University and start-up laboratories coat wafers with photoresist in small numbers, often inside a fume hood. They need a benchtop spin coater that spreads a drop of liquid into an even film by spinning the wafer, and that one person can load, run and clean by hand.

Operators wear gloves. They enter and store multi-step speed recipes at the machine. The coated face of the wafer must not be touched. Surplus resist must be caught, and whatever catches it must be washable in solvent. The machine meets photoresist, acetone and isopropanol every day, in room air of 15 to 35 °C. It is first fitted for 76.2 mm wafers, 0.38 mm thick. Other sizes follow by exchanging what carries the wafer, without tools.

The laboratory offers vacuum at 60 to 87 kPa below atmosphere through hose of 8 mm outside and 6 mm inside, and mains through a lead with an IEC C13 connector.

| Need | Target or limit |
|---|---|
| Wafer sizes | 12.7 to 100 mm |
| Top speed | at least 7,000 rpm |
| Run-up | at least 2,000 rpm/s |
| Wafer 1 mm off centre | stays put at top speed |
| Runout under the wafer's edge | 0.05 mm at most |
| Wafer not held | no start; a run is stopped |
| Liquid drawn off with the vacuum, if it is used | 20 ml kept from the pump |
| Spill during cleaning | 200 ml kept off the electrics |
| Size over everything | 360 wide, 550 deep, 270 high (mm) |
| Mass | 15 kg at most |
| Mains | 110 and 220 V, 50/60 Hz |
| Made a year | 200 |

The maker is a small instrument firm. It has machining, welding, sheet metal work, 3D printing and electronics assembly, and uses subcontractors for casting, moulding, forging, extrusion, metal spinning, cutting and coating, besides the usual catalogue suppliers.

The designer's answer:

**What the brief asks of the spindle**

I set the top speed at 8,000 rpm, or 838 rad/s. The chuck's flange, its face, a 100 mm wafer and the rotor add up to about 0.000065 kg m². I allow 0.0001 for larger chucks. A run-up of 2,000 rpm/s then takes 0.0001 × 209 = 0.021 N m. I estimate 0.035 N m more for the shaft seals, so a motor of 0.1 N m has room.

A 76.2 mm wafer weighs 4 g. Set 1 mm off centre, it pulls sideways with 0.004 × 838² × 0.001 = 2.8 N.

**1. Hold the wafer from behind, by vacuum**

Edge pins would need resetting for each size and would scatter resist. Vacuum touches only the back. The chuck's face is 59 across, so the wafer overhangs it by 8.6 all round and resist is not drawn under. A ring groove of 48 leaves a sealing land outside it. At 58 kPa, the least at which the control lets a wafer spin, the 49 circle gives 1,886 mm² × 0.058 = 109 N. With friction of 0.2 that resists 22 N.

**2. Put the motor round a hollow shaft**

A belt from a motor alongside would shorten the spindle, and 360 of width has room for it. But it pulls the shaft sideways, adds bearings and wears beneath the wet area. The 270 height allows everything on one axis, so I use a frameless motor, 48 × 25, whose rotor takes my own shaft. Air passes down a 3 mm bore to a sealed vacuum block at the foot.

The bearings, sizes 6000 and 608, sit 60 apart. The chuck's face is 56 above the upper one. A wave washer preloads them with 40 N. The chuck drops onto two flats and pulls off by hand.

**3. Stand the motor on the base, not in the housing**

Hung from the deck, the motor would shake a 1.5 sheet with only 31 left on each side of the bowl's opening. Four posts, 16 × 114, and an 8 mm plate carry it from a 6 mm aluminium base instead.

**4. A bowl that lifts out**

A fixed bowl needs a drain past the electrics, where resist dries. A loose bowl, 244 inside and 64 deep, goes to the solvent bath. Its rim stands 33.7 above the chuck's face. A collar 20 high keeps waste from the shaft and clears the chuck by 2.8.

With the bowl out, a drip tray closes the deck. Its neck stands 4.7 above the middle of its floor, and the floor falls 2.5 outward. That holds about 0.3 l. A slinger on the shaft hangs 1 mm down round the neck.

**5. Let liquid fall to a trap outside**

The shaft's foot is at 56 above the bench, the block's port at 50 and the trap's inlet at 45, so the line drains by itself. A trap inside would mean opening the housing to empty it. Mine hangs behind the rear wall, with a translucent screw-on cup.

A 20 mm float shuts the outlet at 25 ml. The cup has to drop to the bench and slide out under the float. On feet of 25, with 5 of levelling stud, it clears by 2.3; feet 5 shorter would foul.

**6. Fail towards holding**

The three-way valve is open to the pump without current, so a power cut does not release a spinning wafer while the line keeps its vacuum. Energised, it vents the chuck. The vacuum sensor reads the chuck's side of the float, so a full trap also bars a start. It sends 4 to 20 mA, so a broken wire reads as no vacuum.

**7. Panel and housing**

Twenty embossed keys and a 20 × 4 display sit on a 26° slope. An ABS shell would suffer from acetone, and 200 a year does not carry a mould of this size. I use a folded steel hood between two 3 mm steel cheeks, which also carries the earth.

**How the pieces are made**

- **Hood, cheeks, lugs, panel plate, hatch cover:** laser-cut and powder coated. Hood and panel plate are folded; the housing is welded before coating. Earth points stay bare.
- **Bowl and drip tray:** spun from 316, 1.2 and 0.8 thick. The bowl's collar is turned, because the disc inside a 33 neck has some 800 mm² of sheet and a neck 20 high needs about 2,000 at full thickness.
- **Base:** routed and tapped 6061.
- **Motor housing, end cap, vacuum block:** turned 6061, with two fits that must line up cut in one chucking on each, then anodised.
- **Trap head, valve block, motor plate:** milled 6061.
- **Chuck:** turned 6061, face lapped, hard anodised, then bore honed to its own shaft with 0.005 play. The shaft's size is recorded, so that later chucks can be honed to it.
- **Shaft:** 17-4PH, gun drilled, hardened, then ground between centres.
- **Slinger and trap cup:** turned from PTFE and PP.

**What is bought**

Motor, 500-line encoder, bearings, seals, solenoid, vacuum sensor, push-in fittings for the 8 mm hose, 24 V 150 W supply, display, power button, C14 inlet for the C13 lead, and feet. Seals that resist or acetone can reach are EPDM.

**Order of assembly**

1. Fit feet and posts to the base.
2. Bond the rotor to the shaft; press on the upper bearing, then the end cap with the lower one.
3. Lay the wave washer in the motor housing, then bond in the stator and key it with a set screw. Add the shaft with its end cap, upper seal, encoder, vacuum block and motor plate. Set this on the posts.
4. Mount the valve. Push the trap onto its two hoses and screw it down; add its cup.
5. Fit supply, brake resistor, control board and wires, then the hatch cover.
6. Bed the finished panel in the welded housing and fit the rear connectors.
7. Lower the housing, screw it from below, and plug in harnesses and inlet hose through the deck.
8. Add gasket, tray, seat ring, slinger, bowl and chuck.

**Check against the brief**

| Target | Verdict |
|---|---|
| Wafers 12.7 to 100 mm | met for 76.2 mm only; a 100 mm wafer has 70 to the bowl's wall; the other chucks are still to be drawn |
| 7,000 rpm | motor rated at 8,500, machine set to 8,000; vibration to be tested |
| 2,000 rpm/s | met by calculation: 0.056 of 0.1 N m |
| Wafer 1 mm off | met by calculation for the 76.2 mm wafer: 2.8 N against 22 N |
| Runout 0.05 mm | to be tested: 0.005 play over 17 of fit gives 0.005 × 100 / 17 = 0.029 across a 100 mm wafer; 0.010 would give 0.059 and miss, so each chuck is honed to its own shaft, which may make it harder to pull off; bearings and face add to that, so the whole is to be measured |
| No spin without hold | to be tested: the control's limit of 58 kPa is only 2 below the weakest supply; a plugged bore reads 60 or more where a bare chuck reads some 38, and the check before each wafer bars the start on it; in a run, a reading under 58 is to brake the spindle |
| 20 ml trapped | met by calculation: about 25 ml when the float shuts |
| 200 ml spill | met by calculation for the tray: about 300 ml on a level bench; a spill that runs over the deck to the rear vents is to be tested, and they need a drip edge if it gets in |
| 360 × 550 × 270 | met: 320 × 482 × 240, with trap and bowl but not yet the lid |
| 15 kg | met by estimate: housing 5.3, base 2.1, bowl 1.1, tray and ring 1.0, the rest 3.6, so 13.1 kg without the lid; that is over my first budget of 11.5 |
| 110 and 220 V | met by the supply's rating of 85 to 264 V; 1.6 A at 110 V, fused at 2.5 A |
| 15 to 35 °C | to be tested; about 15 W on average leaves through base and vents, but the shaft seals alone make some 29 W at 8,000 rpm; how hot they get in a long run must be worked out, and seals with less drag chosen if need be |
| Photoresist, acetone, isopropanol | open: bowl, tray and trap are of materials that stand them, but paint and keypad are to be tested, and the power button is polycarbonate, which acetone crazes, so one of another plastic must be found |
| 200 a year | no moulded pieces, but the spun ones and the keypad need forming tools; not costed |

**Trade-offs and hazards**

- A switch that only closes could not tell a plugged shaft from a held wafer, and a loose wafer could be spun. The sensor reports the vacuum itself, so the control bars the start unless, before each wafer, it reads the weak vacuum of air drawn through a bare chuck. Taken as two nozzles in a row, the chuck's hole of 2 and the solenoid's bore of 2.5 leave about 63 kPa at the sensor, 38 below atmosphere. A plugged bore reads the supply's 60 or more, and must be rodded. Both readings are still to be measured on the first machine, before the control's limits are set.
- I estimate two vibration modes near 7,100 and 7,800 rpm, inside the speed range. They should be weakly driven; the first machine must show it. If they are not, thicker posts and a thicker plate must lift both out of the range before release.
- Keys need an estimated 3.8 to 4.6 N, and up to 7.8 N at the end of the tolerances, which is stiff. Lighter switches or a thinner film must bring that down, and the keys be tried in gloves.
- The bowl has no drain and no lid. The chuck comes off before the bowl, and the work belongs in a fume hood. A hand can reach the spinning chuck and a broken wafer can fly out, so guarding is missed. Before release the bowl must get a clear lid, with a switch that bars the start and brakes a run; 30 of height and 1.9 kg are left for it. Still to be worked out are a clear material that stands acetone and stops a broken wafer, a place for the switch that a spill cannot reach, and whether the brake stops the chuck before a hand gets to it.
- The firmware, for the recipes and for the bare-chuck check, is still to be written.
- The model does not yet have the lid with its switch.

design.py (build123d, millimetres) builds the pieces and their assembly, and ends with product, the parts list, where each made piece names the folder of its shop programs. Its other words: bodies: what moves as one, the first standing still; joins: how the copies of a body hold; joints: a tree, each at 0 in the pose drawn; after: joints that move first; holds_by: the pair that keeps a setting, or hand, or load; lifts_off: kept on by its weight, or free to be pulled out; stops: copies that meet at the end of a range; springs: their two ends; cables: drawn only; order: each copy with the way it comes from, and how far; show: about six seconds of the product at work; comes_out: pulls right out; along: threaded on before the wire is fixed; carries: the load of its use; yearly: how many are made in a year; spec: the ratings, loads, sizes and flows of such a product; drives: what moves each axis; tools: tool points with their payload; harnesses: wires and cables with their ends, holds and runs, cut to length. Part 1 of 3:

FILE: design.py
"""Benchtop spin coater for wafers to 100 mm: direct-driven vacuum chuck in a stainless bowl, with a recipe keypad."""

import math

from build123d import *


UP = (Align.CENTER, Align.CENTER, Align.MIN)
DOWN = (Align.CENTER, Align.CENTER, Align.MAX)
G18 = 9.73  # ISO 228 G1/8, major diameter
FINE = 16  # M16 x 1
CUP_THREAD = 52  # M52 x 1.5
PITCH = {2.5: 0.45, 3: 0.5, 4: 0.7, 5: 0.8, 6: 1, G18: 0.907, FINE: 1, CUP_THREAD: 1.5}
TAP_DRILL = {2.5: 2.05, 3: 2.5, 4: 3.3, 5: 4.2, 6: 5, G18: 8.8, FINE: 15, CUP_THREAD: 50.5}
CLEAR = {2.5: 2.9, 3: 3.4, 4: 4.5, 5: 5.5, FINE: 16.4}
DRILL_POINT = 118
BREAK = 0.5  # chamfer on machined edges
RELIEF_W, RELIEF_DEPTH = 1.5, 0.2  # at the shoulders of seats
O_RING_CORD = 1.5
PORT_RING, PORT_GROOVE_D, PORT_GROOVE_DEPTH = (10, 1), 12.5, 0.75  # O-ring under the hexagon of each G1/8 stud, on a flat ISO 16030 port
SEAL_RECESS, SEAL_DEPTH = 19.8, 1.15  # for the solenoid's O-ring


def grid(x, y, dx, dy):
    """Four places, dx and dy to each side of x, y."""
    return [(x + i * dx, y + j * dy) for i in (-1, 1) for j in (-1, 1)]


def circle_of(d, start=0, count=4):
    """Places evenly spaced on a circle."""
    return [(d / 2 * math.cos(a), d / 2 * math.sin(a)) for a in (math.radians(start + 360 * k / count) for k in range(count))]


# Base
WIDTH, DEPTH = 320, 420
BASE_T, BASE_EDGE_R, BASE_CORNER_R = 6, 3, 1
FOOT_D, FOOT_H, FOOT_STUD_L = 25, 25, 18  # high enough for the trap's cup to hang below the spindle's outlet, and to come off
FEET = grid(0, 0, 130, 170)
FOOT_RISE = 5  # stud left under the base, for levelling and its lock nut
HATCH_D = 72  # the vacuum block comes out through the base with its seal and fitting
HATCH_SLOT_W, HATCH_SLOT_Y = 40, 64  # bares 45 of the block's hose, with room for a finger on each side
HATCH_COVER_D, HATCH_COVER_W = 102, 66
HATCH_SCREWS = [*circle_of(90, 45), (0, HATCH_SLOT_Y + 27)]
BASE_Z = FOOT_H + FOOT_RISE
BASE_TOP = BASE_Z + BASE_T

# Housing
HOUSING_H, FRONT_H = 185, 106
SLOPE, SLOPE_RUN = 26, 103
SHEET_T = 1.5
FOLD_R = 2.5  # inside the hood's folds
CHEEK_T = 3  # as thick as its edge radius
HOOD_W = WIDTH - 2 * CHEEK_T
STEP_Y = -DEPTH / 2 + SLOPE_RUN
STEP_H = FRONT_H + SLOPE_RUN * math.tan(math.radians(SLOPE))
DECK_Z = BASE_TOP + HOUSING_H
SPIN_Y = (STEP_Y + DEPTH / 2) / 2  # the middle of the deck
DECK_HOLE = 252
WINDOW_W, WINDOW_H = 281, 92
WINDOW_R = 1  # rounded, as these corners bear the deck's load
RETURN_W = 22  # flanges that stand on the base
HOUSING_SCREWS = [(x, side * (DEPTH / 2 - 14)) for side, row in ((-1, (-110, 0, 110)), (1, (-110, -30, 75))) for x in row]  # the rear ones leave room for the trap
SIDE_LUG_L, SIDE_LUG_W, SIDE_LUG_R, SIDE_LUG_FLANK, SIDE_LUG_HOLE = 40, 20, 6, 65, 12
SIDE_LUGS_AT = [(1, -22), (-1, -22), (-1, 55)]  # side and y: near the spindle, where the base would otherwise ring
CLINCH_HOLE, CLINCH_D, CLINCH_H = 5.4, 7.9, 2  # for M4
VENT_W, VENT_L, VENT_PITCH, VENT_COUNT, VENT_ROWS = 4, 32, 10, 9, [(-85, 45), (85, 135)]
INLET_AT, BULKHEAD_AT, SERIAL_AT, EARTH_AT = (110, 75), (-115, 160), (-85, 90), (55, 75)  # x and height on the rear wall
INLET_CUT, INLET_CUT_R, INLET_SCREW_X = (27.5, 32), 2, 20  # IEC 60320 C14 with fuse drawer
SERIAL_CUT, SERIAL_CUT_R, SERIAL_SCREW_X = (20.5, 11.4), 2, 12.5  # passes the rear shell, 19.3 x 10.7, of an IEC 60807-3 nine-pin D-sub
SERIAL_PITCH, SERIAL_ROW = 2.77, 1.42

# Control panel: x across, y up the slope, from the middle of the plate's face
PANEL_W, PANEL_H, PANEL_FLANGE, PANEL_FOLD_R = 310, 110, 12, 1.5  # laps the window by 6 or more
PANEL_STUDS, PANEL_STUD_HOLE = grid(0, 0, 148, 35), 7.5  # 1 clear round each weld flange
KEYPAD_W, KEYPAD_H = 280, 90
KEYPAD_T = 0.28  # stuck on with transfer adhesive of 0.05
KEY, KEY_R, KEY_RISE, KEY_TAPER = 16.5, 2, 0.55, 20  # as high as the switches' tips: the plate's paint and the adhesive lift the keys just clear of them
KEY_ROWS = [28 - 19 * k for k in range(4)]
EDIT_X, DIGIT_X, RUN_X, POWER_X = -12, [16 + 21 * k for k in range(3)], 86.5, 114.5
KEYS = [*[(EDIT_X, y) for y in KEY_ROWS[1:]], *[(x, y) for x in (*DIGIT_X, RUN_X) for y in KEY_ROWS], (POWER_X, -23.5)]
KEY_HOLE = 12  # lets the key reach its switch
LAMP_AT, LAMP_HOLE, LAMP_LEADS, LAMP_SPACER_L = (POWER_X, -11.5), 4, 2.54, 3
LENS_RISE = 1.3
LENS_PLAY, LENS_BORE, LENS_FLANGE_D, LENS_FLANGE_T = 0.1, 3.2, 7, 0.6
POWER_AT, POWER_W, POWER_H, POWER_RISE, POWER_RIM = (POWER_X, 14.5), 24, 18, 6.6, 1.8
POWER_SEAL_T, POWER_SEAL_ROOM = 0.5, 0.4
POWER_TABS = dict(zip(("out_l", "out_n", "in_l", "in_n"), grid(0, 0, 3.5, 3.5)))
POWER_IN, POWER_OUT = 1.5, 2  # the button's travel from where it latches
DISPLAY_AT = (-78.5, 0)
BEZEL_W, BEZEL_H, BEZEL_R, BEZEL_T, BEZEL_GAP = 85, 38, 3, 0.5, 0.2
VIEW_W, VIEW_H = 77, 27.5
PANE_W, PANE_H, PANE_R, PANE_GAP = 80, 32, 1, 0.2
LCD_W, LCD_H, LCD_FRAME, LCD_VIEW = 98, 60, (96.8, 39.5, 7.6), (77, 25.2)  # 20 x 4 character module
LCD_HOLES, LCD_STANDOFF_L = grid(0, 0, 46.5, 27.5), 10
LCD_PIN_ROW = (-19.95, 27.5)
BACKPACK_PINS = (-39.7, 19.8, -6.95)  # root of the display's four-pin header
STANDOFF_D = 4.2
PCB_T, PCB_HOLE, PCB_R = 1.6, 3.2, 2
KEY_BOARD = [(-24, -42), (134, -42), (134, -4), (97, -4), (97, 42), (-24, 42)]
KEY_STANDOFFS = [*[(x, y) for x in (2, 72) for y in (KEY_ROWS[0], KEY_ROWS[-1])], (128, KEYS[-1][1])]
KEY_STANDOFF_L = 8  # for tactile switches 8.5 high

# Bowl
BOWL_OD, BOWL_ID, BOWL_DEPTH, SKIRT_H = 278, 244, 64, 16
BOWL_FLOOR_R, BOWL_LIP_R, BOWL_RIM_R = 12, 5, 4
BOWL_T = 1.2
BOWL_DRAFT = 3  # lets the bowl tilt out of its seat
RING_TOP, RING_PLAY, RING_LEADS = 18, 1, (1.5, 2.5)  # the seat under the rim, with lead-ins inside and outside
RING_GAP = 0.2  # over the deck, for the paint on both
RING_OD, RING_H = BOWL_OD - 2 * BOWL_T - RING_PLAY, RING_TOP - RING_GAP
RING_SCREWS = circle_of(264, 30, 6)
RING_COUNTERBORE, RING_SINK, DECK_STANDOFF_L = 6, 3.5, 4
FLOOR_Z = DECK_Z + RING_TOP + BOWL_T - BOWL_DEPTH
COLLAR_D, COLLAR_FOOT_D, COLLAR_R = 33, 50, 7
COLLAR_H = 20

# Motor stand
POST_D, POST_L, POST_THREAD = 16, 114, 13
POSTS = grid(0, 0, 42, 42)
PLATE_W, PLATE_T, PLATE_R = 104, 8, 10

# Spindle: heights from the motor housing's lower face
MOTOR_D, MOTOR_L, MOTOR_PCD, MOTOR_THREAD = 68, 59, 57, 11
MOTOR_Z = BASE_TOP + POST_L - MOTOR_L
PILOT_D, PILOT_TOP, PILOT_PLAY = 44, MOTOR_L + PLATE_T, 0.04
V_RING_D, V_RING_W, V_RING_BODY, V_RING_H = 32, 4, 4.5, 6  # size VA-32 between motor and drip tray: 7.5 high when free
BOSS_D, BOSS_H, BOSS_BORE = 24, 12.5, 11
UPPER_SEAL_D = 19  # a seal 10 x 19 x 7 in the boss keeps vapour from bearing, motor and electrics
SIDE_FLAT_X, SIDE_FLAT_H, MOTOR_EARTH_Z, STATOR_SCREW_Z = 33, 44, 22, 37
KEYWAY_W, KEYWAY_DEPTH, STATOR_SCREW_L = 4.1, 1, 10  # a set screw in the stack's keyway takes the torque
LEAD_SLOT, LEAD_Z, LEAD_ANGLE, LEAD_END = 8, 7, 240, 40  # way out for the motor's leads
STATOR_D, STATOR_BORE, STATOR_L, STATOR_Z, STATOR_RIM, WINDING_H, STATOR_SLOTS = 48, 27, 25, 20, 1.5, 7, 6
ROTOR_BORE, ROTOR_OVER, AIR_GAP, ROTOR_POLES = 14, 2, 0.5, 4
BOND = 0.04  # play of a bonded seat
SEAT_GRIP = 0.005  # ISO 286 k5, under the bearings' inner rings
UPPER_BEARING, LOWER_BEARING = (10, 26, 8, 15.1), (8, 22, 7, 12.5)  # ISO 15 sizes 6000 and 608: bore, outside, width, inner ring
BEARING_CORNER = 0.3
WAVE_OD, WAVE_ID, WAVE_T, WAVE_H = 25.6, 21.4, 0.3, 1.4
POCKET_Z = PILOT_TOP - 2
UPPER_Z = POCKET_Z - WAVE_H - UPPER_BEARING[2]
CAP_T, CAP_SPIGOT_H, CAP_BORE, CAP_COUNTERBORE, CAP_SINK = 8, 3, 18, 8, 4.5
LOWER_Z = CAP_SPIGOT_H - LOWER_BEARING[2]
CLIP_GROOVE_D, CLIP_GROOVE_W, CLIP_T = 7.6, 0.9, 0.8  # DIN 471 for 8
BORE_CLIP_D, BORE_CLIP_W, BORE_CLIP_T = 23, 1.1, 1  # DIN 472 for 22: takes the pull on a chuck that sticks
CAP_BOSS_D, CAP_TOP = 28, 6.5
READER_Z, READER_W, READER_H, READER_FROM, READER_TO = -CAP_T - 2, 26, 10, 8.5, 30
READER_SCREWS = [(-9.5, -17), (9.5, -17)]
DISC_D, DISC_T, DISC_HUB_D, DISC_HUB_H, DISC_SCREW_DROP = 25.4, 0.6, 14, 8, 4.5
DISC_Z = READER_Z - READER_H / 2
BLOCK_H, BLOCK_FLANGE_H, BLOCK_BOSS_D, BLOCK_FLAT = 42, 23, 40, 18
CHAMBER_D, CHAMBER_H, CHAMBER_WINDOW = 46, 17, 28  # room for the encoder
LIP_SEAL_D, LIP_SEAL_W = 22, 7  # ISO 6194 size 8 x 22 x 7
LIP_SEAL_GRIP = 0.2  # on the shaft and in the bore
PLENUM_D, BLOCK_PORT_DROP, PORT_THREAD = 12, 33, 8
PLENUM_DEPTH = BLOCK_PORT_DROP + 2.5  # its floor lies over the bottom of the outlet's bore, so that it runs dry
SHAFT_FOOT_Z, SHAFT_BORE, SHAFT_RELIEF = -35, 3, 0.02
SHAFT_SHOULDERS = (11, 17, 13)  # for the lower bearing, the rotor and the upper bearing
SHAFT_LEAD_L, CENTRE_D, CENTRE_ANGLE = 1.5, 4.5, 60  # lead-ins for the lip seal and the O-ring, centres for grinding
SCREW_FLAT_R, SCREW_FLAT_L = 3.7, 6
NOSE_D, NOSE_PLAY, NOSE_Z, NOSE_L = 8, 0.005, 92, 20  # twice this play would tilt a 100 mm wafer by more than 0.05
DRIVE_AF, DRIVE_H, DRIVE_PLAY, DRIVE_RUN_OUT = 8.4, 6, 0.1, 3  # flats that turn the chuck
DRIVE_LEAD, DRIVE_LEAD_ANGLE = 0.5, 30  # ramps at the slot's mouth
SLINGER_D, SLINGER_T, SLINGER_H, SLINGER_HUB_D, SLINGER_BORE = 39, 2, 5, 16, 10.1
SLINGER_SKIRT_BORE, SLINGER_SKIRT_H = 35, 3  # hangs round the tray's neck
SLINGER_RING, SLINGER_GROOVE_D = 9.5, 12  # its O-ring clicks into a shallow groove of the shaft, and pulls off by hand
MOTOR_TOP, STATOR_TOP = PILOT_TOP + BOSS_H, STATOR_Z + STATOR_L
SLINGER_Z, UPPER_SEAL_Z = MOTOR_TOP + 1, MOTOR_TOP - BREAK - LIP_SEAL_W

# Turned steps of the spindle: each diameter, with the height at which it ends
MOTOR_STEPS = [(MOTOR_D, MOTOR_L), (PILOT_D - PILOT_PLAY, PILOT_TOP), (V_RING_D, PILOT_TOP + V_RING_BODY), (BOSS_D, MOTOR_TOP)]
MOTOR_BORES = [(STATOR_D + BOND, STATOR_TOP), (STATOR_D - 2 * STATOR_RIM, STATOR_TOP + WINDING_H + 2), (UPPER_BEARING[1], POCKET_Z)]
CAP_SPIGOTS = [(CAP_BOSS_D, CAP_TOP), (STATOR_D + BOND - PILOT_PLAY, CAP_SPIGOT_H), (CHAMBER_D - PILOT_PLAY, READER_Z)]
BLOCK_BORES = [(CHAMBER_D, -CHAMBER_H), (LIP_SEAL_D, -CHAMBER_H - LIP_SEAL_W), (PLENUM_D, -PLENUM_DEPTH)]
SHAFT_STEPS = {
    "journal": (LOWER_BEARING[0] - SHAFT_RELIEF, LOWER_Z - CLIP_GROOVE_W),
    "circlip groove": (CLIP_GROOVE_D, LOWER_Z),
    "lower seat": (LOWER_BEARING[0] + SEAT_GRIP, CAP_SPIGOT_H),
    "lower shoulder": (SHAFT_SHOULDERS[0], STATOR_Z - ROTOR_OVER - 2),
    "rotor seat": (ROTOR_BORE - BOND, STATOR_TOP + ROTOR_OVER),
    "collar": (SHAFT_SHOULDERS[1], STATOR_TOP + ROTOR_OVER + 3),
    "upper shoulder": (SHAFT_SHOULDERS[2], UPPER_Z),
    "upper seat": (UPPER_BEARING[0] + SEAT_GRIP, UPPER_Z + UPPER_BEARING[2]),
    "slinger seat": (UPPER_BEARING[0] - SHAFT_RELIEF, NOSE_Z),
    "nose": (NOSE_D - NOSE_PLAY, NOSE_Z + NOSE_L),
}
SHAFT_STARTS = dict(zip(SHAFT_STEPS, [SHAFT_FOOT_Z, *(top for _, top in SHAFT_STEPS.values())]))
SHAFT_RELIEFS = {
    **{seat: SHAFT_STEPS[seat][1] - RELIEF_W for seat in ("lower seat", "rotor seat")},
    **{seat: SHAFT_STARTS[seat] for seat in ("upper seat", "nose")},
    "slinger seat": SLINGER_Z + (SLINGER_H - RELIEF_W) / 2,
}

# Chuck
CHUCK_D, CHUCK_T, FACE_D, FACE_H = 75, 4, 59, 3.5  # the wafer overhangs the face, so that no resist is drawn under it
RING_GROOVE_D, GROOVE_W, GROOVE_DEPTH, CHUCK_HOLE = 48, 1, 0.5, 2
CHUCK_ANGLE = -7
HUB_D, HUB_L, HUB_DRILL, HUB_LEAD_L = 20, 22, 7.5, 0.75
HUB_BORE_L, HUB_DRILL_L = DRIVE_H + NOSE_L - 0.5, DRIVE_H + NOSE_L + 0.5
O_GROOVE_D, O_GROOVE_W = 10.3, 2
O_GROOVE_Z = DRIVE_H + NOSE_L - 3.5  # the chuck turns freely until it drops on the flats, and only then meets its O-ring
CHUCK_Z = NOSE_Z - DRIVE_H
CHUCK_H = HUB_L + CHUCK_T + FACE_H

# Drip tray, which covers the electrics and holds a spill when the bowl is out for emptying: heights from the middle of its floor
TRAY_ID, TRAY_OD, TRAY_T, TRAY_FLOOR_R, TRAY_LIP_R = 249, 271, 0.8, 6, 3
TRAY_CROWN_D, GUTTER_D, TRAY_FALL, TRAY_BLEND_R = 64, 190, 2.5, 40  # the floor falls outward to a gutter
NECK_D, NECK_WALL, NECK_L = 30, 1, 5.5  # stands up under the slinger
GASKET_ID, GASKET_T, GASKET_ROOM, GASKET_NOTCH = DECK_HOLE + 1, 4, DECK_STANDOFF_L - SHEET_T, 4.5  # the standoffs set the foam's squeeze
FOAM_SINK = (GASKET_T - GASKET_ROOM) / 2  # how far the foam gives at a face
REBATE_D, REBATE_H = TRAY_OD + 1, GASKET_ROOM + TRAY_T - RING_GAP  # in the seat ring
TRAY_Z = MOTOR_Z + PILOT_TOP + V_RING_H + TRAY_T
TRAY_H = DECK_Z + GASKET_ROOM + TRAY_T - TRAY_Z

# Liquid trap between spindle and valve, on the base's rear edge, its cup outside the housing: x and y from the cup's axis, heights from the head's underside
TRAP_W, TRAP_L, TRAP_H = 60, 52, 37  # the length runs from the ports' face to the axis
TRAP_STEP, TRAP_GAP, TRAP_NOTCH_R = 8, 1.5, 2  # the cup's boss hangs behind the base, and the housing comes down over the head
TRAP_PORTS_AT = {"inlet": (-17, 17), "outlet": (0, 29), "sensor": (20, 29)}  # the inlet lies 5 below the vacuum block's port
TRAP_AT = (-TRAP_PORTS_AT["inlet"][0], (DEPTH + TRAP_W) / 2 + TRAP_GAP)  # its inlet faces the spindle
TRAP_SCREWS, TRAP_SCREW_THREAD = [(-6, -45), (20, -45)], 8
GALLERY_D, TRAP_GALLERIES = 5, ("outlet", "sensor")  # the sensor reads the chuck's side of the float, so a full trap bars a run
TRAP_THREAD, TRAP_CEILING = 12, 21
CUP_D, CUP_BORE, CUP_H, CUP_FLOOR = 58, 46, 10, 3  # holds 25 ml when the float shuts
CUP_THREAD_H, CUP_NECK_H = 9.5, 12
CUP_FLUTES, CUP_FLUTE_D, CUP_FLUTE_PCD = 12, 8, 63  # finger grip
CUP_RING, CUP_GROOVE_W, CUP_SEAT_D = (50, 2), 3, 53.2
SPOUT_D, SPOUT_L, SPOUT_PLAY, SPOUT_SHOULDER = 7, 42, 0.2, 17  # carries the inlet past the cup's rim and thread
SPOUT_HEAD_D, SPOUT_HEAD_L, SPOUT_GRIP = 8, 5, 0.03
SPOUT_END, SPOUT_HOLE, SPOUT_HOLES = 5, 4.5, (28, 34)  # shut at its tip and open downward, so that no swirl lifts the float
FLOAT_D, FLOAT_WALL, FLOAT_PLAY = 20, 1, 1  # weighs 1 g, and lies 7.4 deep in acetone
CAGE_D, CAGE_L, CAGE_HEAD_D, CAGE_STUD_L, CAGE_THREAD = 5, 20, 9, 8, 10  # three shoulder screws guide the float, which rests on their heads
CAGE_PCD = FLOAT_D + FLOAT_PLAY + CAGE_D
CAGE_SCREWS = circle_of(CAGE_PCD, count=3)
FLOAT_SEAT_BORE, FLOAT_SEAT_D, FLOAT_SEAT_T = 5.3, 15, 2  # a rubber washer round the outlet
FLOAT_LIP_D, FLOAT_LIP_T, FLOAT_GROOVE_D, FLOAT_GROOVE_W = 12, 1, 15.5, 1.7  # it is tucked in behind a lip, which squeezes its rim
FLOAT_GROOVE_Z = TRAP_CEILING + FLOAT_LIP_T + FLOAT_GROOVE_W / 2
FLOAT_SEAT_Z, FLOAT_POCKET_Z = FLOAT_GROOVE_Z - FLOAT_SEAT_T / 2, FLOAT_GROOVE_Z + FLOAT_SEAT_T / 2
FLOAT_Z = TRAP_CEILING - CAGE_L + math.sqrt(FLOAT_D ** 2 - (CAGE_PCD - CAGE_HEAD_D) ** 2) / 2
FLOAT_RISE = round(FLOAT_SEAT_Z - math.sqrt(FLOAT_D ** 2 - FLOAT_SEAT_BORE ** 2) / 2 - FLOAT_Z)

# Vacuum valve, open to the pump without current and venting with it: y from the middle of its block, heights from the base
VALVE_AT = (-124, 112)
VALVE_W, VALVE_L, VALVE_H, VALVE_CORNER = 36, 40, 36, 2
SEAT_Y, SEAT_D, SEAT_BORE, SEAT_Z, SEAT_H = 5, 4.5, 3, 26, 2  # the outlet is level with the seat, and its hose falls back to the trap
BREATHER_H, BREATHER_HOLE = 9, 22  # the vent goes down through the base and opens under the machine; the hole passes a socket spanner
VALVE_SCREWS, VALVE_THREAD = [(-12, -9), (12, -9)], 12
CORE_THREAD, CORE_HEX_H, CORE_D, CORE_BORE, PUMP_BORE, CORE_NUT_H = 6, 4, 10, 8, 2.5, 12
CAVITY_THREAD, CAVITY_DEPTH = CORE_THREAD + 2 * PITCH[FINE], VALVE_H - SEAT_Z + SEAT_H
PLUNGER_L, PLUNGER_RIM_D, PLUNGER_RIM_H, VALVE_STROKE = 26, 10, 1, 1.5
SEAT_PAD_D, PUMP_PAD_D, PAD_T = 6, 4, 1.5  # the plunger's two soft faces
SPRING_D, SPRING_WIRE, SPRING_L, SPRING_TURNS = 9.6, 0.55, 8, 4  # 16 long when free: shuts the vent with 2.2 N, against 1.4 N of air at most
COIL_W, COIL_L, COIL_H = 22, 28, 29
SENSOR_D, SENSOR_H = 22, 38
HOSE_D, HOSE_BORE, HOSE_INSERT = 8, 6, 18.5
HOSE_CUTS = {"Chuck hose": 115, "Trap hose": 175, "Inlet hose": 145}  # from tube stop to tube stop: long enough for bends of R40 when pushed home
HOSE_SPARE = 1.5  # the cutting allowance at each end, which goes into the fitting
FITTING_H, FITTING_COLLAR, FITTING_THREAD = 18.5, 2.5, 6
BULKHEAD_OUT, BULKHEAD_IN = 12, 23

# Electrics on the base
SUPPLY_AT, SUPPLY_L, SUPPLY_W, SUPPLY_H = (102, 80), 159, 97, 30
SUPPLY_HOLES, SUPPLY_THREAD = grid(0, 0, 58.5, 38.5), 2  # a screw that goes deeper nears live parts
TERMINAL_PITCH, TERMINAL_STEP, TERMINAL_H = 9.5, 17, 17
TERMINAL_X = (SUPPLY_L - TERMINAL_STEP) / 2
TERMINALS = [-SUPPLY_W / 2 + 3 + (k + 0.5) * TERMINAL_PITCH for k in range(7)]
BOARD_AT, BOARD_L, BOARD_W, BOARD_STANDOFF_L = (-55, -95), 160, 100, 10
BOARD_HOLES = [(x, y) for x in (-75, 0, 75) for y in (-45, 45)]
RESISTOR_AT, RESISTOR_HOLES, RESISTOR_FOOT_T = (-80, -5), [(-9.15, -9.9), (9.15, 9.9)], 2
RESISTOR_L, RESISTOR_H = 49, 14
BASE_EARTHS_AT = [(80, -70), (20, -15)]  # for the supply lead and for the spindle
TIE_MOUNT_H = 4.5
TIES = {  # on the cheeks y, height and the tie's turn from level; on the base x, y and its turn from lengthwise
    "Right cheek-1": {"Mains": [(110, 80, 0), (35, 80, 0), (-40, 80, 0), (-120, 45, 90)]},
    "Left cheek-1": {"Serial": [(150, 90, 0), (60, 90, 0), (-30, 60, 0)], "Display": [(-165, 65, 90)]},
    "Base-1": {"Valve": [(-40, 120, -90), (-124, 35), (-124, -5)], "Mains plug": [(113, -65)]},
}
KEY_LINES = {"rows": [f"ROW{k}" for k in range(1, 5)], "columns": [f"COL{k}" for k in range(1, 6)]}
HEADERS = {  # J1 onward on the control board: series, place, angle, the net of each pin
    "power": ("VH", (72, 22), 90, ["+24V", "+24V", "GND", "GND"]),
    "phases": ("VH", (16, 42), 0, ["U", "V", "W"]),
    "brake": ("VH", (-40, 42), 0, ["BRAKE_24V", "BRAKE"]),
    "hall": ("XH", (-16, 42), 0, ["+5V", "HALL_U", "HALL_V", "HALL_W", "GND"]),
    "encoder": ("PH", (-22, 30), 0, ["GND", "ENC_I", "ENC_A", "+5V", "ENC_B"]),
    "valve": ("XH", (-61, 42), 0, ["VALVE_24V", "VALVE", "+24V", "VACUUM"]),
    "serial": ("PH", (-72, 0), 90, ["RS232_TX", "RS232_RX", "GND"]),
    "display": ("PH", (-72, -25), 90, ["GND", "+5V", "SDA", "SCL"]),
    "keys": ("IDC", (18, -28), 0, [*KEY_LINES["rows"], *KEY_LINES["columns"], "LAMP", "+5V", "GND"]),
}
HEADER_REFS = {name: f"J{k}" for k, name in enumerate(HEADERS, 1)}
KEY_HEADER_AT = (EDIT_X, KEY_ROWS[0])  # on the key board's back

# Standard fasteners
NUTS = {3: (5.5, 2.4), 4: (7, 3.2), 6: (10, 3), FINE: (19, 2.5)}  # across flats, height
FLANGE_NUT_H = 4.6
LUG_T = 0.8  # a ring terminal's tongue
LOCK_WASHER_T = 0.9
PANEL_STUD_L, EARTH_STUD_L = 12, 20
WASHERS = {4: (4.3, 12, 1.6), 6: (6.4, 12, 1.6)}  # DIN 7349 and ISO 7089
EARTH_SEAT = WASHERS[6][2] + WASHERS[4][2]  # two washers bridge the earth stud's weld flange, and the first nut clamps them to the bare wall
EARTH_NUTS = [EARTH_SEAT + k * (NUTS[4][1] + LUG_T + LOCK_WASHER_T) for k in range(3)]
EARTH_LUGS = [z + NUTS[4][1] for z in EARTH_NUTS[:2]]  # each lies on a nut, under its own washer and nut


# Shared features


def drilled(d, depth):
    """What a drill takes away, down from z = 0, with its point."""
    with BuildPart() as hole:
        Cylinder(d / 2, depth, align=DOWN)
        with Locations((0, 0, -depth)):
            Cone(0, d / 2, d / 2 / math.tan(math.radians(DRILL_POINT / 2)), align=DOWN)
    return hole.part


def tapped(d, depth):
    """A blind tapped hole, down from z = 0, drilled three pitches deeper than its thread."""
    core = drilled(TAP_DRILL[d], depth + 3 * PITCH[d])
    with BuildPart() as hole:
        Cylinder(d / 2, depth, align=DOWN)
        add(core)
    return hole.part


def hexagon(across, height):
    """A hexagon on z = 0 with its corners turned off."""
    with BuildPart() as bar:
        Cylinder(0.59 * across, height, align=UP)
        chamfer(bar.edges().filter_by(GeomType.CIRCLE), min(0.08 * across, 0.25 * height))
        with BuildSketch():
            RegularPolygon(across / 2, 6, major_radius=False)
        extrude(amount=height, mode=Mode.INTERSECT)
    return bar.part


def rims(part, d):
    """A turned part's circular edges of one diameter, from the lowest up."""
    return part.edges().filter_by(GeomType.CIRCLE).filter_by(lambda edge: math.isclose(edge.radius, d / 2)).sort_by(Axis.Z)


def housing_outline(inset=0):
    """The housing's corners in y and z, from the front foot over the deck to the rear foot, and their radii."""
    slip = inset * math.tan(math.radians(90 - SLOPE) / 2)
    front, rear, step, deck = -DEPTH / 2 + inset, DEPTH / 2 - inset, STEP_Y + inset, HOUSING_H - inset
    corners = [(front, inset), (front, FRONT_H - slip), (step, STEP_H - slip), (step, deck), (rear, deck), (rear, inset)]
    convex = FOLD_R + SHEET_T - inset
    return corners, [convex, convex, FOLD_R + inset, convex, convex, convex]


def bowl_outline(under=0):
    """The bowl's corners in r and z, from the collar to the skirt's edge, and their radii."""
    lean = math.radians(BOWL_DRAFT)
    rim, skirt = BOWL_DEPTH - under, BOWL_OD / 2 - under
    wall = [(BOWL_ID / 2 + under / math.cos(lean) - (BOWL_DEPTH - z) * math.tan(lean), z) for z in (-under, rim)]
    corners = [(COLLAR_FOOT_D / 2, -under), *wall, (skirt, rim), (skirt, BOWL_DEPTH - SKIRT_H)]
    return corners, [BOWL_FLOOR_R + under, BOWL_LIP_R - under, BOWL_RIM_R - under]


def tray_outline(under=0):
    """The drip tray's corners in r and z, from the neck to the flange's edge, and their radii."""
    slip = under * math.tan(math.atan2(2 * TRAY_FALL, GUTTER_D - TRAY_CROWN_D) / 2)
    wall, gutter, flange = TRAY_ID / 2 + under, -TRAY_FALL - under, TRAY_H - under
    corners = [(NECK_D / 2, -under), (TRAY_CROWN_D / 2 - slip, -under), (GUTTER_D / 2 - slip, gutter), (wall, gutter), (wall, flange), (TRAY_OD / 2, flange)]
    return corners, [TRAY_BLEND_R - under, TRAY_BLEND_R + under, TRAY_FLOOR_R + under, TRAY_LIP_R - under]


def collar_outline(under=0):
    """The collar's corners in r and z, from its foot to its mouth, and the radius between."""
    wall = COLLAR_D / 2 - under
    return [(COLLAR_FOOT_D / 2, -under), (wall, -under), (wall, COLLAR_H)], [COLLAR_R + under]


def round_shell(outline, thickness):
    """A round piece of even thickness, from the outline of its wetted side."""
    with BuildPart() as shell:
        with BuildSketch(Plane.XZ):
            with BuildLine():
                skins = []
                for under in (0, thickness):
                    corners, radii = outline(under)
                    skins.append(FilletPolyline(*corners, radius=radii))
                for end in (0, 1):
                    Line(skins[0] @ end, skins[1] @ end)
            make_face()
        revolve(axis=Axis.Z)
    return shell.part


SLOPE_FACE = Location((0, STEP_Y - SLOPE_RUN / 2, (FRONT_H + STEP_H) / 2), (SLOPE, 0, 0))


def rear_face(x, height):
    """A place on the outside of the hood's rear wall, z outward and y up."""
    return Plane((x, DEPTH / 2, height), x_dir=(-1, 0, 0), z_dir=(0, 1, 0)).location


def hatch_outline(d, width):
    """A keyhole: round under the spindle, with a tail along the vacuum block's hose."""
    with BuildSketch() as keyhole:
        Circle(d / 2)
        with Locations((0, HATCH_SLOT_Y / 2)):
            SlotCenterToCenter(HATCH_SLOT_Y, width, rotation=90)
    return keyhole.sketch


def trap_notch():
    """The opening for the trap's head, on the hood's rear wall. It runs on through the fold and the flange."""
    with BuildSketch(rear_face(TRAP_AT[0], 0)) as notch:
        RectangleRounded(TRAP_W + 2 * TRAP_GAP, 2 * (TRAP_H - TRAP_STEP + TRAP_GAP), TRAP_NOTCH_R)
    return notch.sketch


# Base and housing


def make_base():
    hatch = Pos(0, SPIN_Y) * hatch_outline(HATCH_D, HATCH_SLOT_W)
    with BuildPart() as base:
        Box(WIDTH, DEPTH, BASE_T, align=UP)
        fillet(base.edges().group_by(Axis.Z)[-1], BASE_EDGE_R)
        with BuildSketch():
            RectangleRounded(WIDTH, DEPTH, BASE_CORNER_R)
        extrude(amount=BASE_T, mode=Mode.INTERSECT)
        for d, places in BASE_TAPPED.items():
            with Locations(*places):
                Hole(d / 2)
        for d, places in BASE_CLEAR.items():
            with Locations(*places):
                Hole(CLEAR[d] / 2)
        with Locations(BREATHER_AT):
            Hole(BREATHER_HOLE / 2)
        extrude(hatch, amount=BASE_T, mode=Mode.SUBTRACT)
    return base.part


def make_hatch_cover():
    outline = hatch_outline(HATCH_COVER_D, HATCH_COVER_W)
    with BuildPart() as cover:
        extrude(outline, amount=SHEET_T)
        with Locations(*HATCH_SCREWS):
            Hole(CLEAR[4] / 2)
    return cover.part


def make_hood():
    notch = trap_notch()
    with BuildPart() as hood:
        with BuildSketch(Plane.YZ):
            with BuildLine():
                skins = []
                for inset in (0, SHEET_T):
                    corners, radii = housing_outline(inset)
                    skins.append(FilletPolyline((-DEPTH / 2 + RETURN_W, inset), *corners, (DEPTH / 2 - RETURN_W, inset), radius=radii))
                for end in (0, 1):
                    Line(skins[0] @ end, skins[1] @ end)
            make_face()
        extrude(amount=HOOD_W / 2, both=True)
        with Locations((0, SPIN_Y, HOUSING_H)):
            Hole(DECK_HOLE / 2, SHEET_T)
            with Locations(*RING_SCREWS):
                Hole(STANDOFF_D / 2, SHEET_T)
        with BuildSketch(SLOPE_FACE):
            RectangleRounded(WINDOW_W, WINDOW_H, WINDOW_R)
        extrude(amount=-SHEET_T, mode=Mode.SUBTRACT)
        with BuildSketch(rear_face(*INLET_AT)):
            RectangleRounded(*INLET_CUT, INLET_CUT_R)
            with GridLocations(2 * INLET_SCREW_X, 0, 2, 1):
                Circle(CLEAR[3] / 2)
        with BuildSketch(rear_face(*SERIAL_AT)):
            RectangleRounded(*SERIAL_CUT, SERIAL_CUT_R)
            SlotCenterToCenter(2 * SERIAL_SCREW_X, CLEAR[3])
        extrude(amount=-SHEET_T, mode=Mode.SUBTRACT)
        extrude(notch, amount=-RETURN_W, mode=Mode.SUBTRACT)
        with Locations(rear_face(*BULKHEAD_AT)):
            Hole(CLEAR[FINE] / 2, SHEET_T)
        with BuildSketch(*[rear_face(*at) for at in VENT_ROWS]):
            with GridLocations(VENT_PITCH, 0, VENT_COUNT, 1):
                SlotOverall(VENT_L, VENT_W, rotation=90)
        extrude(amount=-SHEET_T, mode=Mode.SUBTRACT)
        with Locations(*HOUSING_SCREWS):
            Hole(CLINCH_HOLE / 2, SHEET_T)
    return hood.part


def make_right_cheek():
    corners, radii = housing_outline()
    with BuildPart() as cheek:
        with BuildSketch():
            with BuildLine():
                edge = FilletPolyline((-DEPTH / 2 + RETURN_W, 0), *corners, (DEPTH / 2 - RETURN_W, 0), radius=radii)
                Line(edge @ 1, edge @ 0)
            make_face()
        extrude(amount=CHEEK_T, both=True)
        fillet(cheek.faces().sort_by(Axis.Z)[-1].edges(), CHEEK_T)
        split(bisect_by=Plane.XY)
    return cheek.part


def make_left_cheek():
    right = make_right_cheek()
    with BuildPart() as cheek:
        mirror(right, about=Plane.YZ)
    return cheek.part


def make_side_lug():
    with BuildPart() as lug:
        with BuildSketch() as outline:
            Trapezoid(SIDE_LUG_L, SIDE_LUG_W, SIDE_LUG_FLANK, align=(Align.CENTER, Align.MIN))
            fillet(outline.vertices().group_by(Axis.Y)[-1], SIDE_LUG_R)
        extrude(amount=CHEEK_T)
        with Locations((0, SIDE_LUG_HOLE)):
            Hole(CLINCH_HOLE / 2)
    return lug.part


# Control panel


def make_panel_plate():
    with BuildPart() as plate:
        with BuildSketch(Plane.YZ):
            with BuildLine():
                skins = []
                for inset in (0, SHEET_T):
                    half = PANEL_H / 2 - inset
                    skins.append(FilletPolyline((-half, -PANEL_FLANGE), (-half, -inset), (half, -inset), (half, -PANEL_FLANGE), radius=PANEL_FOLD_R + SHEET_T - inset))
                for end in (0, 1):
                    Line(skins[0] @ end, skins[1] @ end)
            make_face()
        extrude(amount=PANEL_W / 2, both=True)
        with BuildSketch():
            with Locations(DISPLAY_AT):
                RectangleRounded(PANE_W + 2 * PANE_GAP, PANE_H + 2 * PANE_GAP, PANE_R)
        extrude(amount=-SHEET_T, mode=Mode.SUBTRACT)
        for d, places in PANEL_HOLES.items():
            with Locations(*places):
                Hole(d / 2, SHEET_T)
    return plate.part


def key_domes(inside):
    """The embossed keys as solids, up to the film's outer or inner face."""
    z, inset = (0, KEYPAD_T * math.tan(math.radians(90 - KEY_TAPER) / 2)) if inside else (KEYPAD_T, 0)
    with BuildPart() as domes:
        with BuildSketch(Plane.XY.offset(z)):
            with Locations(*KEYS):
                RectangleRounded(KEY - 2 * inset, KEY - 2 * inset, KEY_R - inset)
        extrude(amount=KEY_RISE, taper=KEY_TAPER)
    return domes.part


def make_keypad():
    keys, hollows = key_domes(inside=False), key_domes(inside=True)
    with BuildPart() as keypad:
        with BuildSketch():
            Rectangle(KEYPAD_W, KEYPAD_H)
            with Locations(DISPLAY_AT):
                RectangleRounded(BEZEL_W + 2 * BEZEL_GAP, BEZEL_H + 2 * BEZEL_GAP, BEZEL_R + BEZEL_GAP, mode=Mode.SUBTRACT)
            for at, d in ((LAMP_AT, LAMP_HOLE), (POWER_AT, CLEAR[FINE])):
                with Locations(at):
                    Circle(d / 2, mode=Mode.SUBTRACT)
        extrude(amount=KEYPAD_T)
        add(keys)
        add(hollows, mode=Mode.SUBTRACT)
    return keypad.part


def make_bezel():
    with BuildPart() as bezel:
        with BuildSketch():
            RectangleRounded(BEZEL_W, BEZEL_H, BEZEL_R)
            Rectangle(VIEW_W, VIEW_H, mode=Mode.SUBTRACT)
        extrude(amount=BEZEL_T)
    return bezel.part


def make_display_pane():
    with BuildPart() as pane:
        with BuildSketch():
            RectangleRounded(PANE_W, PANE_H, PANE_R)
        extrude(amount=SHEET_T)
    return pane.part


def make_key_board():
    with BuildPart() as board:
        with BuildSketch() as outline:
            Polygon(*KEY_BOARD, align=None)
            fillet(outline.vertices(), PCB_R)
        extrude(amount=PCB_T)
        with Locations(*KEY_STANDOFFS):
            Hole(PCB_HOLE / 2)
        with Locations(LAMP_AT), GridLocations(LAMP_LEADS, 0, 2, 1):
            Hole(0.45)
    return board.part


def make_control_board():
    with BuildPart() as board:
        with BuildSketch():
            RectangleRounded(BOARD_L, BOARD_W, PCB_R)
        extrude(amount=PCB_T)
        with Locations(*BOARD_HOLES):
            Hole(PCB_HOLE / 2)
    return board.part


# Bowl and chuck


def make_bowl():
    return round_shell(bowl_outline, BOWL_T)


def make_collar():
    return round_shell(collar_outline, BOWL_T)


def make_chuck():
    flank, ramp = (DRIVE_AF + DRIVE_PLAY) / 2, DRIVE_LEAD / math.tan(math.radians(DRIVE_LEAD_ANGLE))
    with BuildPart() as chuck:
        for d, z, height in ((HUB_D, 0, HUB_L), (CHUCK_D, HUB_L, CHUCK_T), (FACE_D, HUB_L + CHUCK_T, FACE_H)):
            with Locations((0, 0, z)):
                Cylinder(d / 2, height, align=UP)
        chamfer([rims(chuck, HUB_D)[0], *rims(chuck, CHUCK_D), rims(chuck, FACE_D)[-1]], BREAK)
        Cylinder(HUB_DRILL / 2, HUB_DRILL_L, align=UP, mode=Mode.SUBTRACT)
        with BuildSketch(Plane.XZ):  # honed to its own shaft's nose, with a lead-in
            Polygon((0, 0), (DRIVE_AF / 2, 0), (DRIVE_AF / 2, DRIVE_H), (NOSE_D / 2, DRIVE_H + HUB_LEAD_L), (NOSE_D / 2, HUB_BORE_L), (0, HUB_BORE_L), align=None)
        revolve(axis=Axis.Z, mode=Mode.SUBTRACT)
        Hole(CHUCK_HOLE / 2)
        with Locations((0, 0, O_GROOVE_Z)):
            Cylinder(O_GROOVE_D / 2, O_GROOVE_W, mode=Mode.SUBTRACT)
        with BuildSketch(Plane.YZ):  # drive slot
            Polygon((0, 0), (flank + DRIVE_LEAD, 0), (flank, ramp), (flank, DRIVE_H), (0, DRIVE_H), align=None)
            mirror(about=Plane.YZ)
        extrude(amount=HUB_D / 2, both=True, mode=Mode.SUBTRACT)
        with BuildSketch(Plane.XY.offset(CHUCK_H)):  # vacuum grooves, under a SEMI M1 wafer of 76.2
            Circle((RING_GROOVE_D + GROOVE_W) / 2)
            Circle((RING_GROOVE_D - GROOVE_W) / 2, mode=Mode.SUBTRACT)
            Rectangle(RING_GROOVE_D, GROOVE_W)
            Rectangle(GROOVE_W, RING_GROOVE_D)
        extrude(amount=-GROOVE_DEPTH, mode=Mode.SUBTRACT)
    return chuck.part


# Drip tray


def make_seat_ring():
    with BuildPart() as ring:  # centres the bowl and clamps the tray on the deck's standoffs; its bare faces earth the bowl
        Cylinder(RING_OD / 2, RING_H, align=UP)
        Hole(DECK_HOLE / 2)
        for d, lead in zip((DECK_HOLE, RING_OD), RING_LEADS):
            chamfer(rims(ring, d)[-1], lead)
        Cylinder(REBATE_D / 2, REBATE_H, align=UP, mode=Mode.SUBTRACT)
        with Locations((0, 0, RING_H)), Locations(*RING_SCREWS):
            CounterBoreHole(CLEAR[3] / 2, RING_COUNTERBORE / 2, RING_SINK)
    return ring.part


def make_drip_tray():
    pan = round_shell(tray_outline, TRAY_T)
    with BuildPart() as tray:
        add(pan)
        with Locations(*RING_SCREWS):
            Hole(CLEAR[3] / 2)
    return tray.part


def make_tray_neck():
    return make_sleeve(NECK_D - 2 * NECK_WALL, NECK_D, NECK_L)


def make_tray_gasket():
    with BuildPart() as gasket:
        with BuildSketch():
            Circle(TRAY_OD / 2)
            Circle(GASKET_ID / 2, mode=Mode.SUBTRACT)
            with Locations(*[Location((x, y), math.degrees(math.atan2(y, x))) for x, y in RING_SCREWS]), Locations((GASKET_NOTCH, 0)):
                SlotCenterToCenter(2 * GASKET_NOTCH, GASKET_NOTCH, mode=Mode.SUBTRACT)
        extrude(amount=GASKET_T)
    return gasket.part

# Liquid trap


def make_trap_head():
    port, fixing, cage_thread = tapped(G18, PORT_THREAD), tapped(4, TRAP_SCREW_THREAD), tapped(4, CAGE_THREAD)
    galleries = [TRAP_PORTS[name] * drilled(GALLERY_D, TRAP_L + GALLERY_D / 2 + BREAK) for name in TRAP_GALLERIES]
    risers = [Pos(TRAP_PORTS_AT[name][0], 0) * FLIP * drilled(GALLERY_D, TRAP_PORTS_AT[name][1]) for name in TRAP_GALLERIES]
    with BuildPart() as head:
        Cylinder(TRAP_W / 2, TRAP_H, align=UP)
        with Locations((0, -TRAP_L / 2, TRAP_H)):
            Box(TRAP_W, TRAP_L, TRAP_H - TRAP_STEP, align=DOWN)
        chamfer(head.edges().group_by(Axis.Z)[-1], BREAK)
        for d, depth in ((CUP_SEAT_D, CUP_GROOVE_W), (CUP_THREAD, TRAP_THREAD), (TAP_DRILL[CUP_THREAD], TRAP_CEILING), (FLOAT_LIP_D, FLOAT_POCKET_Z)):
            Cylinder(d / 2, depth, align=UP, mode=Mode.SUBTRACT)
        chamfer(rims(head, CUP_SEAT_D)[0], BREAK)
        with Locations((0, 0, FLOAT_GROOVE_Z)):
            Cylinder(FLOAT_GROOVE_D / 2, FLOAT_GROOVE_W, mode=Mode.SUBTRACT)
        with Locations(*TRAP_PORTS.values()):  # ISO 228 G1/8
            add(port, mode=Mode.SUBTRACT)
        add(galleries, mode=Mode.SUBTRACT)
        add(risers, mode=Mode.SUBTRACT)
        with Locations(TRAP_PORTS["inlet"]):  # the spout's seat, H7
            CounterBoreHole((SPOUT_D + SPOUT_PLAY) / 2, SPOUT_HEAD_D / 2, SPOUT_SHOULDER, TRAP_L)
        for places, z, hole in ((TRAP_SCREWS, TRAP_STEP, fixing), (CAGE_SCREWS, TRAP_CEILING, cage_thread)):
            with Locations(*[(x, y, z) for x, y in places]):
                add(hole, rotation=(180, 0, 0), mode=Mode.SUBTRACT)
    return head.part


def make_trap_cup():
    with BuildPart() as cup:  # translucent, and unscrewed by hand; on the bench it slides out under the float
        Cylinder(CUP_D / 2, CUP_H, align=DOWN)
        chamfer(rims(cup, CUP_D), BREAK)
        with Locations((0, 0, CUP_THREAD_H)):
            Cylinder(CUP_RING[0] / 2, CUP_THREAD_H, align=DOWN)
            Cylinder(CUP_THREAD / 2, CUP_THREAD_H - CUP_GROOVE_W, align=DOWN)
        chamfer(rims(cup, CUP_THREAD)[-1], (CUP_THREAD - CUP_RING[0]) / 2)
        Cylinder(CUP_RING[0] / 2, CUP_NECK_H, align=UP)
        with Locations((0, 0, CUP_NECK_H)):
            Hole(CUP_BORE / 2, CUP_NECK_H + CUP_H - CUP_FLOOR)
        with Locations(*circle_of(CUP_FLUTE_PCD, count=CUP_FLUTES)):
            Hole(CUP_FLUTE_D / 2)
    return cup.part


def make_trap_spout():
    bore = drilled(GALLERY_D, SPOUT_HEAD_L + SPOUT_L - SPOUT_END)
    with BuildPart() as spout:  # pressed in through the inlet port as far as its shoulder, holes down
        Cylinder((SPOUT_HEAD_D + SPOUT_GRIP) / 2, SPOUT_HEAD_L, align=UP)
        chamfer(spout.edges().group_by(Axis.Z)[0], SPOUT_PLAY)
        Cylinder(SPOUT_D / 2, SPOUT_L, align=DOWN)
        chamfer(spout.edges().group_by(Axis.Z)[0], SPOUT_PLAY)
        with Locations((0, 0, SPOUT_HEAD_L)):
            add(bore, mode=Mode.SUBTRACT)
        with Locations(*[Location((0, 0, -z), (90, 0, 0)) for z in SPOUT_HOLES]):
            Cylinder(SPOUT_HOLE / 2, SPOUT_D, align=UP, mode=Mode.SUBTRACT)
    return spout.part


# Spindle


def make_shaft():
    with BuildPart() as shaft:
        for name, (d, top) in SHAFT_STEPS.items():
            with Locations((0, 0, top)):
                Cylinder(d / 2, top - SHAFT_STARTS[name], align=DOWN)
        for end in (0, -1):
            face = shaft.faces().sort_by(Axis.Z)[end]
            chamfer(face.edges(), BREAK, SHAFT_LEAD_L, reference=face)
        chamfer([rims(shaft, ROTOR_BORE - BOND)[0], *rims(shaft, SHAFT_SHOULDERS[1])], BREAK)
        with BuildSketch(Plane.XZ):
            with Locations(*[(SHAFT_STEPS[seat][0] / 2, z) for seat, z in SHAFT_RELIEFS.items()]):
                Rectangle(RELIEF_DEPTH, RELIEF_W, align=(Align.MAX, Align.MIN))
        revolve(axis=Axis.Z, mode=Mode.SUBTRACT)
        with Locations(Location((0, 0, NOSE_Z + NOSE_L)), Location((0, 0, SHAFT_FOOT_Z), (180, 0, 0))):
            CounterSinkHole(SHAFT_BORE / 2, CENTRE_D / 2, counter_sink_angle=CENTRE_ANGLE)
        with BuildSketch(Plane.YZ):  # drive flats
            with Locations((0, NOSE_Z)), GridLocations(DRIVE_AF + 2 * DRIVE_RUN_OUT, 0, 2, 1):
                SlotCenterToCenter(2 * DRIVE_H, 2 * DRIVE_RUN_OUT, rotation=90)
        extrude(amount=NOSE_D, both=True, mode=Mode.SUBTRACT)
        with Locations((SCREW_FLAT_R + NOSE_D / 2, 0, DISC_Z - DISC_SCREW_DROP)):
            Box(NOSE_D, NOSE_D, SCREW_FLAT_L, mode=Mode.SUBTRACT)  # flat for the encoder's set screw
    return shaft.part


def make_motor_housing():
    thread = tapped(4, MOTOR_THREAD)
    with BuildPart() as housing:
        for d, height in MOTOR_STEPS:
            Cylinder(d / 2, height, align=UP)
        chamfer([face.outer_wire().edge() for face in housing.faces().filter_by(Plane.XY)], BREAK)
        for d, top in MOTOR_BORES:
            Cylinder(d / 2, top, align=UP, mode=Mode.SUBTRACT)
            chamfer(rims(housing, d)[0], BREAK)
        with Locations((0, 0, STATOR_TOP)):
            Cylinder((STATOR_D + BOND) / 2 + RELIEF_DEPTH, RELIEF_W, align=DOWN, mode=Mode.SUBTRACT)  # takes the stack's edge and spare adhesive
        with Locations((0, 0, MOTOR_TOP)):  # ISO 6194 seat, H8
            CounterBoreHole(BOSS_BORE / 2, UPPER_SEAL_D / 2, MOTOR_TOP - UPPER_SEAL_Z)
        chamfer(rims(housing, UPPER_SEAL_D)[-1], BREAK)
        with Locations((SIDE_FLAT_X, 0)):  # left bare, for the earth lug
            Box(MOTOR_D, MOTOR_D, SIDE_FLAT_H, align=(Align.MIN, Align.CENTER, Align.MIN), mode=Mode.SUBTRACT)
        with Locations(*SIDE_HOLES):
            Hole(4 / 2, SIDE_FLAT_X)
        with Locations(*[(x, y, MOTOR_L) for x, y in circle_of(MOTOR_PCD)]):
            add(thread, mode=Mode.SUBTRACT)
        with Locations(*circle_of(MOTOR_PCD)):
            add(thread, rotation=(180, 0, 0), mode=Mode.SUBTRACT)
        with BuildSketch(Plane.YZ.rotated((0, 0, LEAD_ANGLE))):
            SlotCenterToCenter(2 * LEAD_Z, LEAD_SLOT, rotation=90)
        extrude(amount=MOTOR_D, mode=Mode.SUBTRACT)
    return housing.part


def make_end_cap():
    with BuildPart() as cap:
        Cylinder(MOTOR_D / 2, CAP_T, align=DOWN)
        for d, end in CAP_SPIGOTS:
            Cylinder(d / 2, abs(end), align=UP if end > 0 else DOWN)
        chamfer([face.outer_wire().edge() for face in cap.faces().filter_by(Plane.XY)], BREAK)
        with Locations((0, 0, CAP_TOP)):
            CounterBoreHole(CAP_BORE / 2, LOWER_BEARING[1] / 2, CAP_TOP - LOWER_Z)
        with Locations((0, 0, CAP_SPIGOT_H)):
            Cylinder(BORE_CLIP_D / 2, BORE_CLIP_W, align=UP, mode=Mode.SUBTRACT)
        chamfer(cap.faces().sort_by(Axis.Z)[-1].inner_wires()[0].edges(), BREAK)
        with Locations(*[Location((x, y, -CAP_T), (180, 0, 0)) for x, y in circle_of(MOTOR_PCD)]):
            CounterBoreHole(CLEAR[4] / 2, CAP_COUNTERBORE / 2, CAP_SINK)
        with Locations(*circle_of(MOTOR_PCD, 45)):
            Hole(4 / 2)
        with Locations(*READER_SCREWS):
            Hole(2.5 / 2)
    return cap.part


def make_vacuum_block():
    port, outlet = tapped(G18, PORT_THREAD), drilled(HOSE_BORE, BLOCK_FLAT)
    with BuildPart() as block:
        Cylinder(MOTOR_D / 2, BLOCK_FLANGE_H, align=DOWN)
        Cylinder(BLOCK_BOSS_D / 2, BLOCK_H, align=DOWN)
        chamfer([face.outer_wire().edge() for face in block.faces().filter_by(Plane.XY)], BREAK)
        for d, floor in BLOCK_BORES:
            Cylinder(d / 2, -floor, align=DOWN, mode=Mode.SUBTRACT)
            chamfer(rims(block, d)[-1], BREAK)
        with Locations((0, -MOTOR_D / 2)):
            Box(CHAMBER_WINDOW, MOTOR_D / 2 + 2, CHAMBER_H, align=DOWN, mode=Mode.SUBTRACT)
        with Locations(*circle_of(MOTOR_PCD, 45)):
            Hole(CLEAR[4] / 2)
        with Locations(BLOCK_PORT):  # ISO 228 G1/8, on a flat
            Box(BLOCK_BOSS_D, 2 * (BLOCK_H - BLOCK_PORT_DROP), BLOCK_BOSS_D, align=UP, mode=Mode.SUBTRACT)
            add([port, outlet], mode=Mode.SUBTRACT)
    return block.part


def make_slinger():
    bore, skirt, rim = SLINGER_BORE / 2, SLINGER_SKIRT_BORE / 2, SLINGER_D / 2
    with BuildPart() as slinger:
        with BuildSketch(Plane.XZ):
            Polygon((bore, BREAK), (bore + BREAK, 0), (skirt, 0), (skirt, -SLINGER_SKIRT_H), (rim, -SLINGER_SKIRT_H), (rim, SLINGER_T),
                    (SLINGER_HUB_D / 2, SLINGER_H), (bore, SLINGER_H), align=None)
        revolve(axis=Axis.Z)
        with Locations((0, 0, SLINGER_H / 2)):
            Cylinder(SLINGER_GROOVE_D / 2, O_GROOVE_W, mode=Mode.SUBTRACT)
    return slinger.part


def make_motor_plate():
    with BuildPart() as plate:
        with BuildSketch():
            RectangleRounded(PLATE_W, PLATE_W, PLATE_R)
        extrude(amount=PLATE_T)
        Hole(PILOT_D / 2)
        chamfer(plate.faces().filter_by(Plane.XY).edges(), BREAK)
        with Locations(*circle_of(MOTOR_PCD)):
            Hole(CLEAR[4] / 2)
        with Locations(*POSTS):
            Hole(CLEAR[5] / 2)
    return plate.part


def make_post():
    thread = tapped(5, POST_THREAD)
    with BuildPart() as post:
        Cylinder(POST_D / 2, POST_L, align=UP)
        chamfer(post.edges().filter_by(GeomType.CIRCLE), BREAK)
        with Locations(Location((0, 0, POST_L)), Location((0, 0, 0), (180, 0, 0))):
            add(thread, mode=Mode.SUBTRACT)
    return post.part
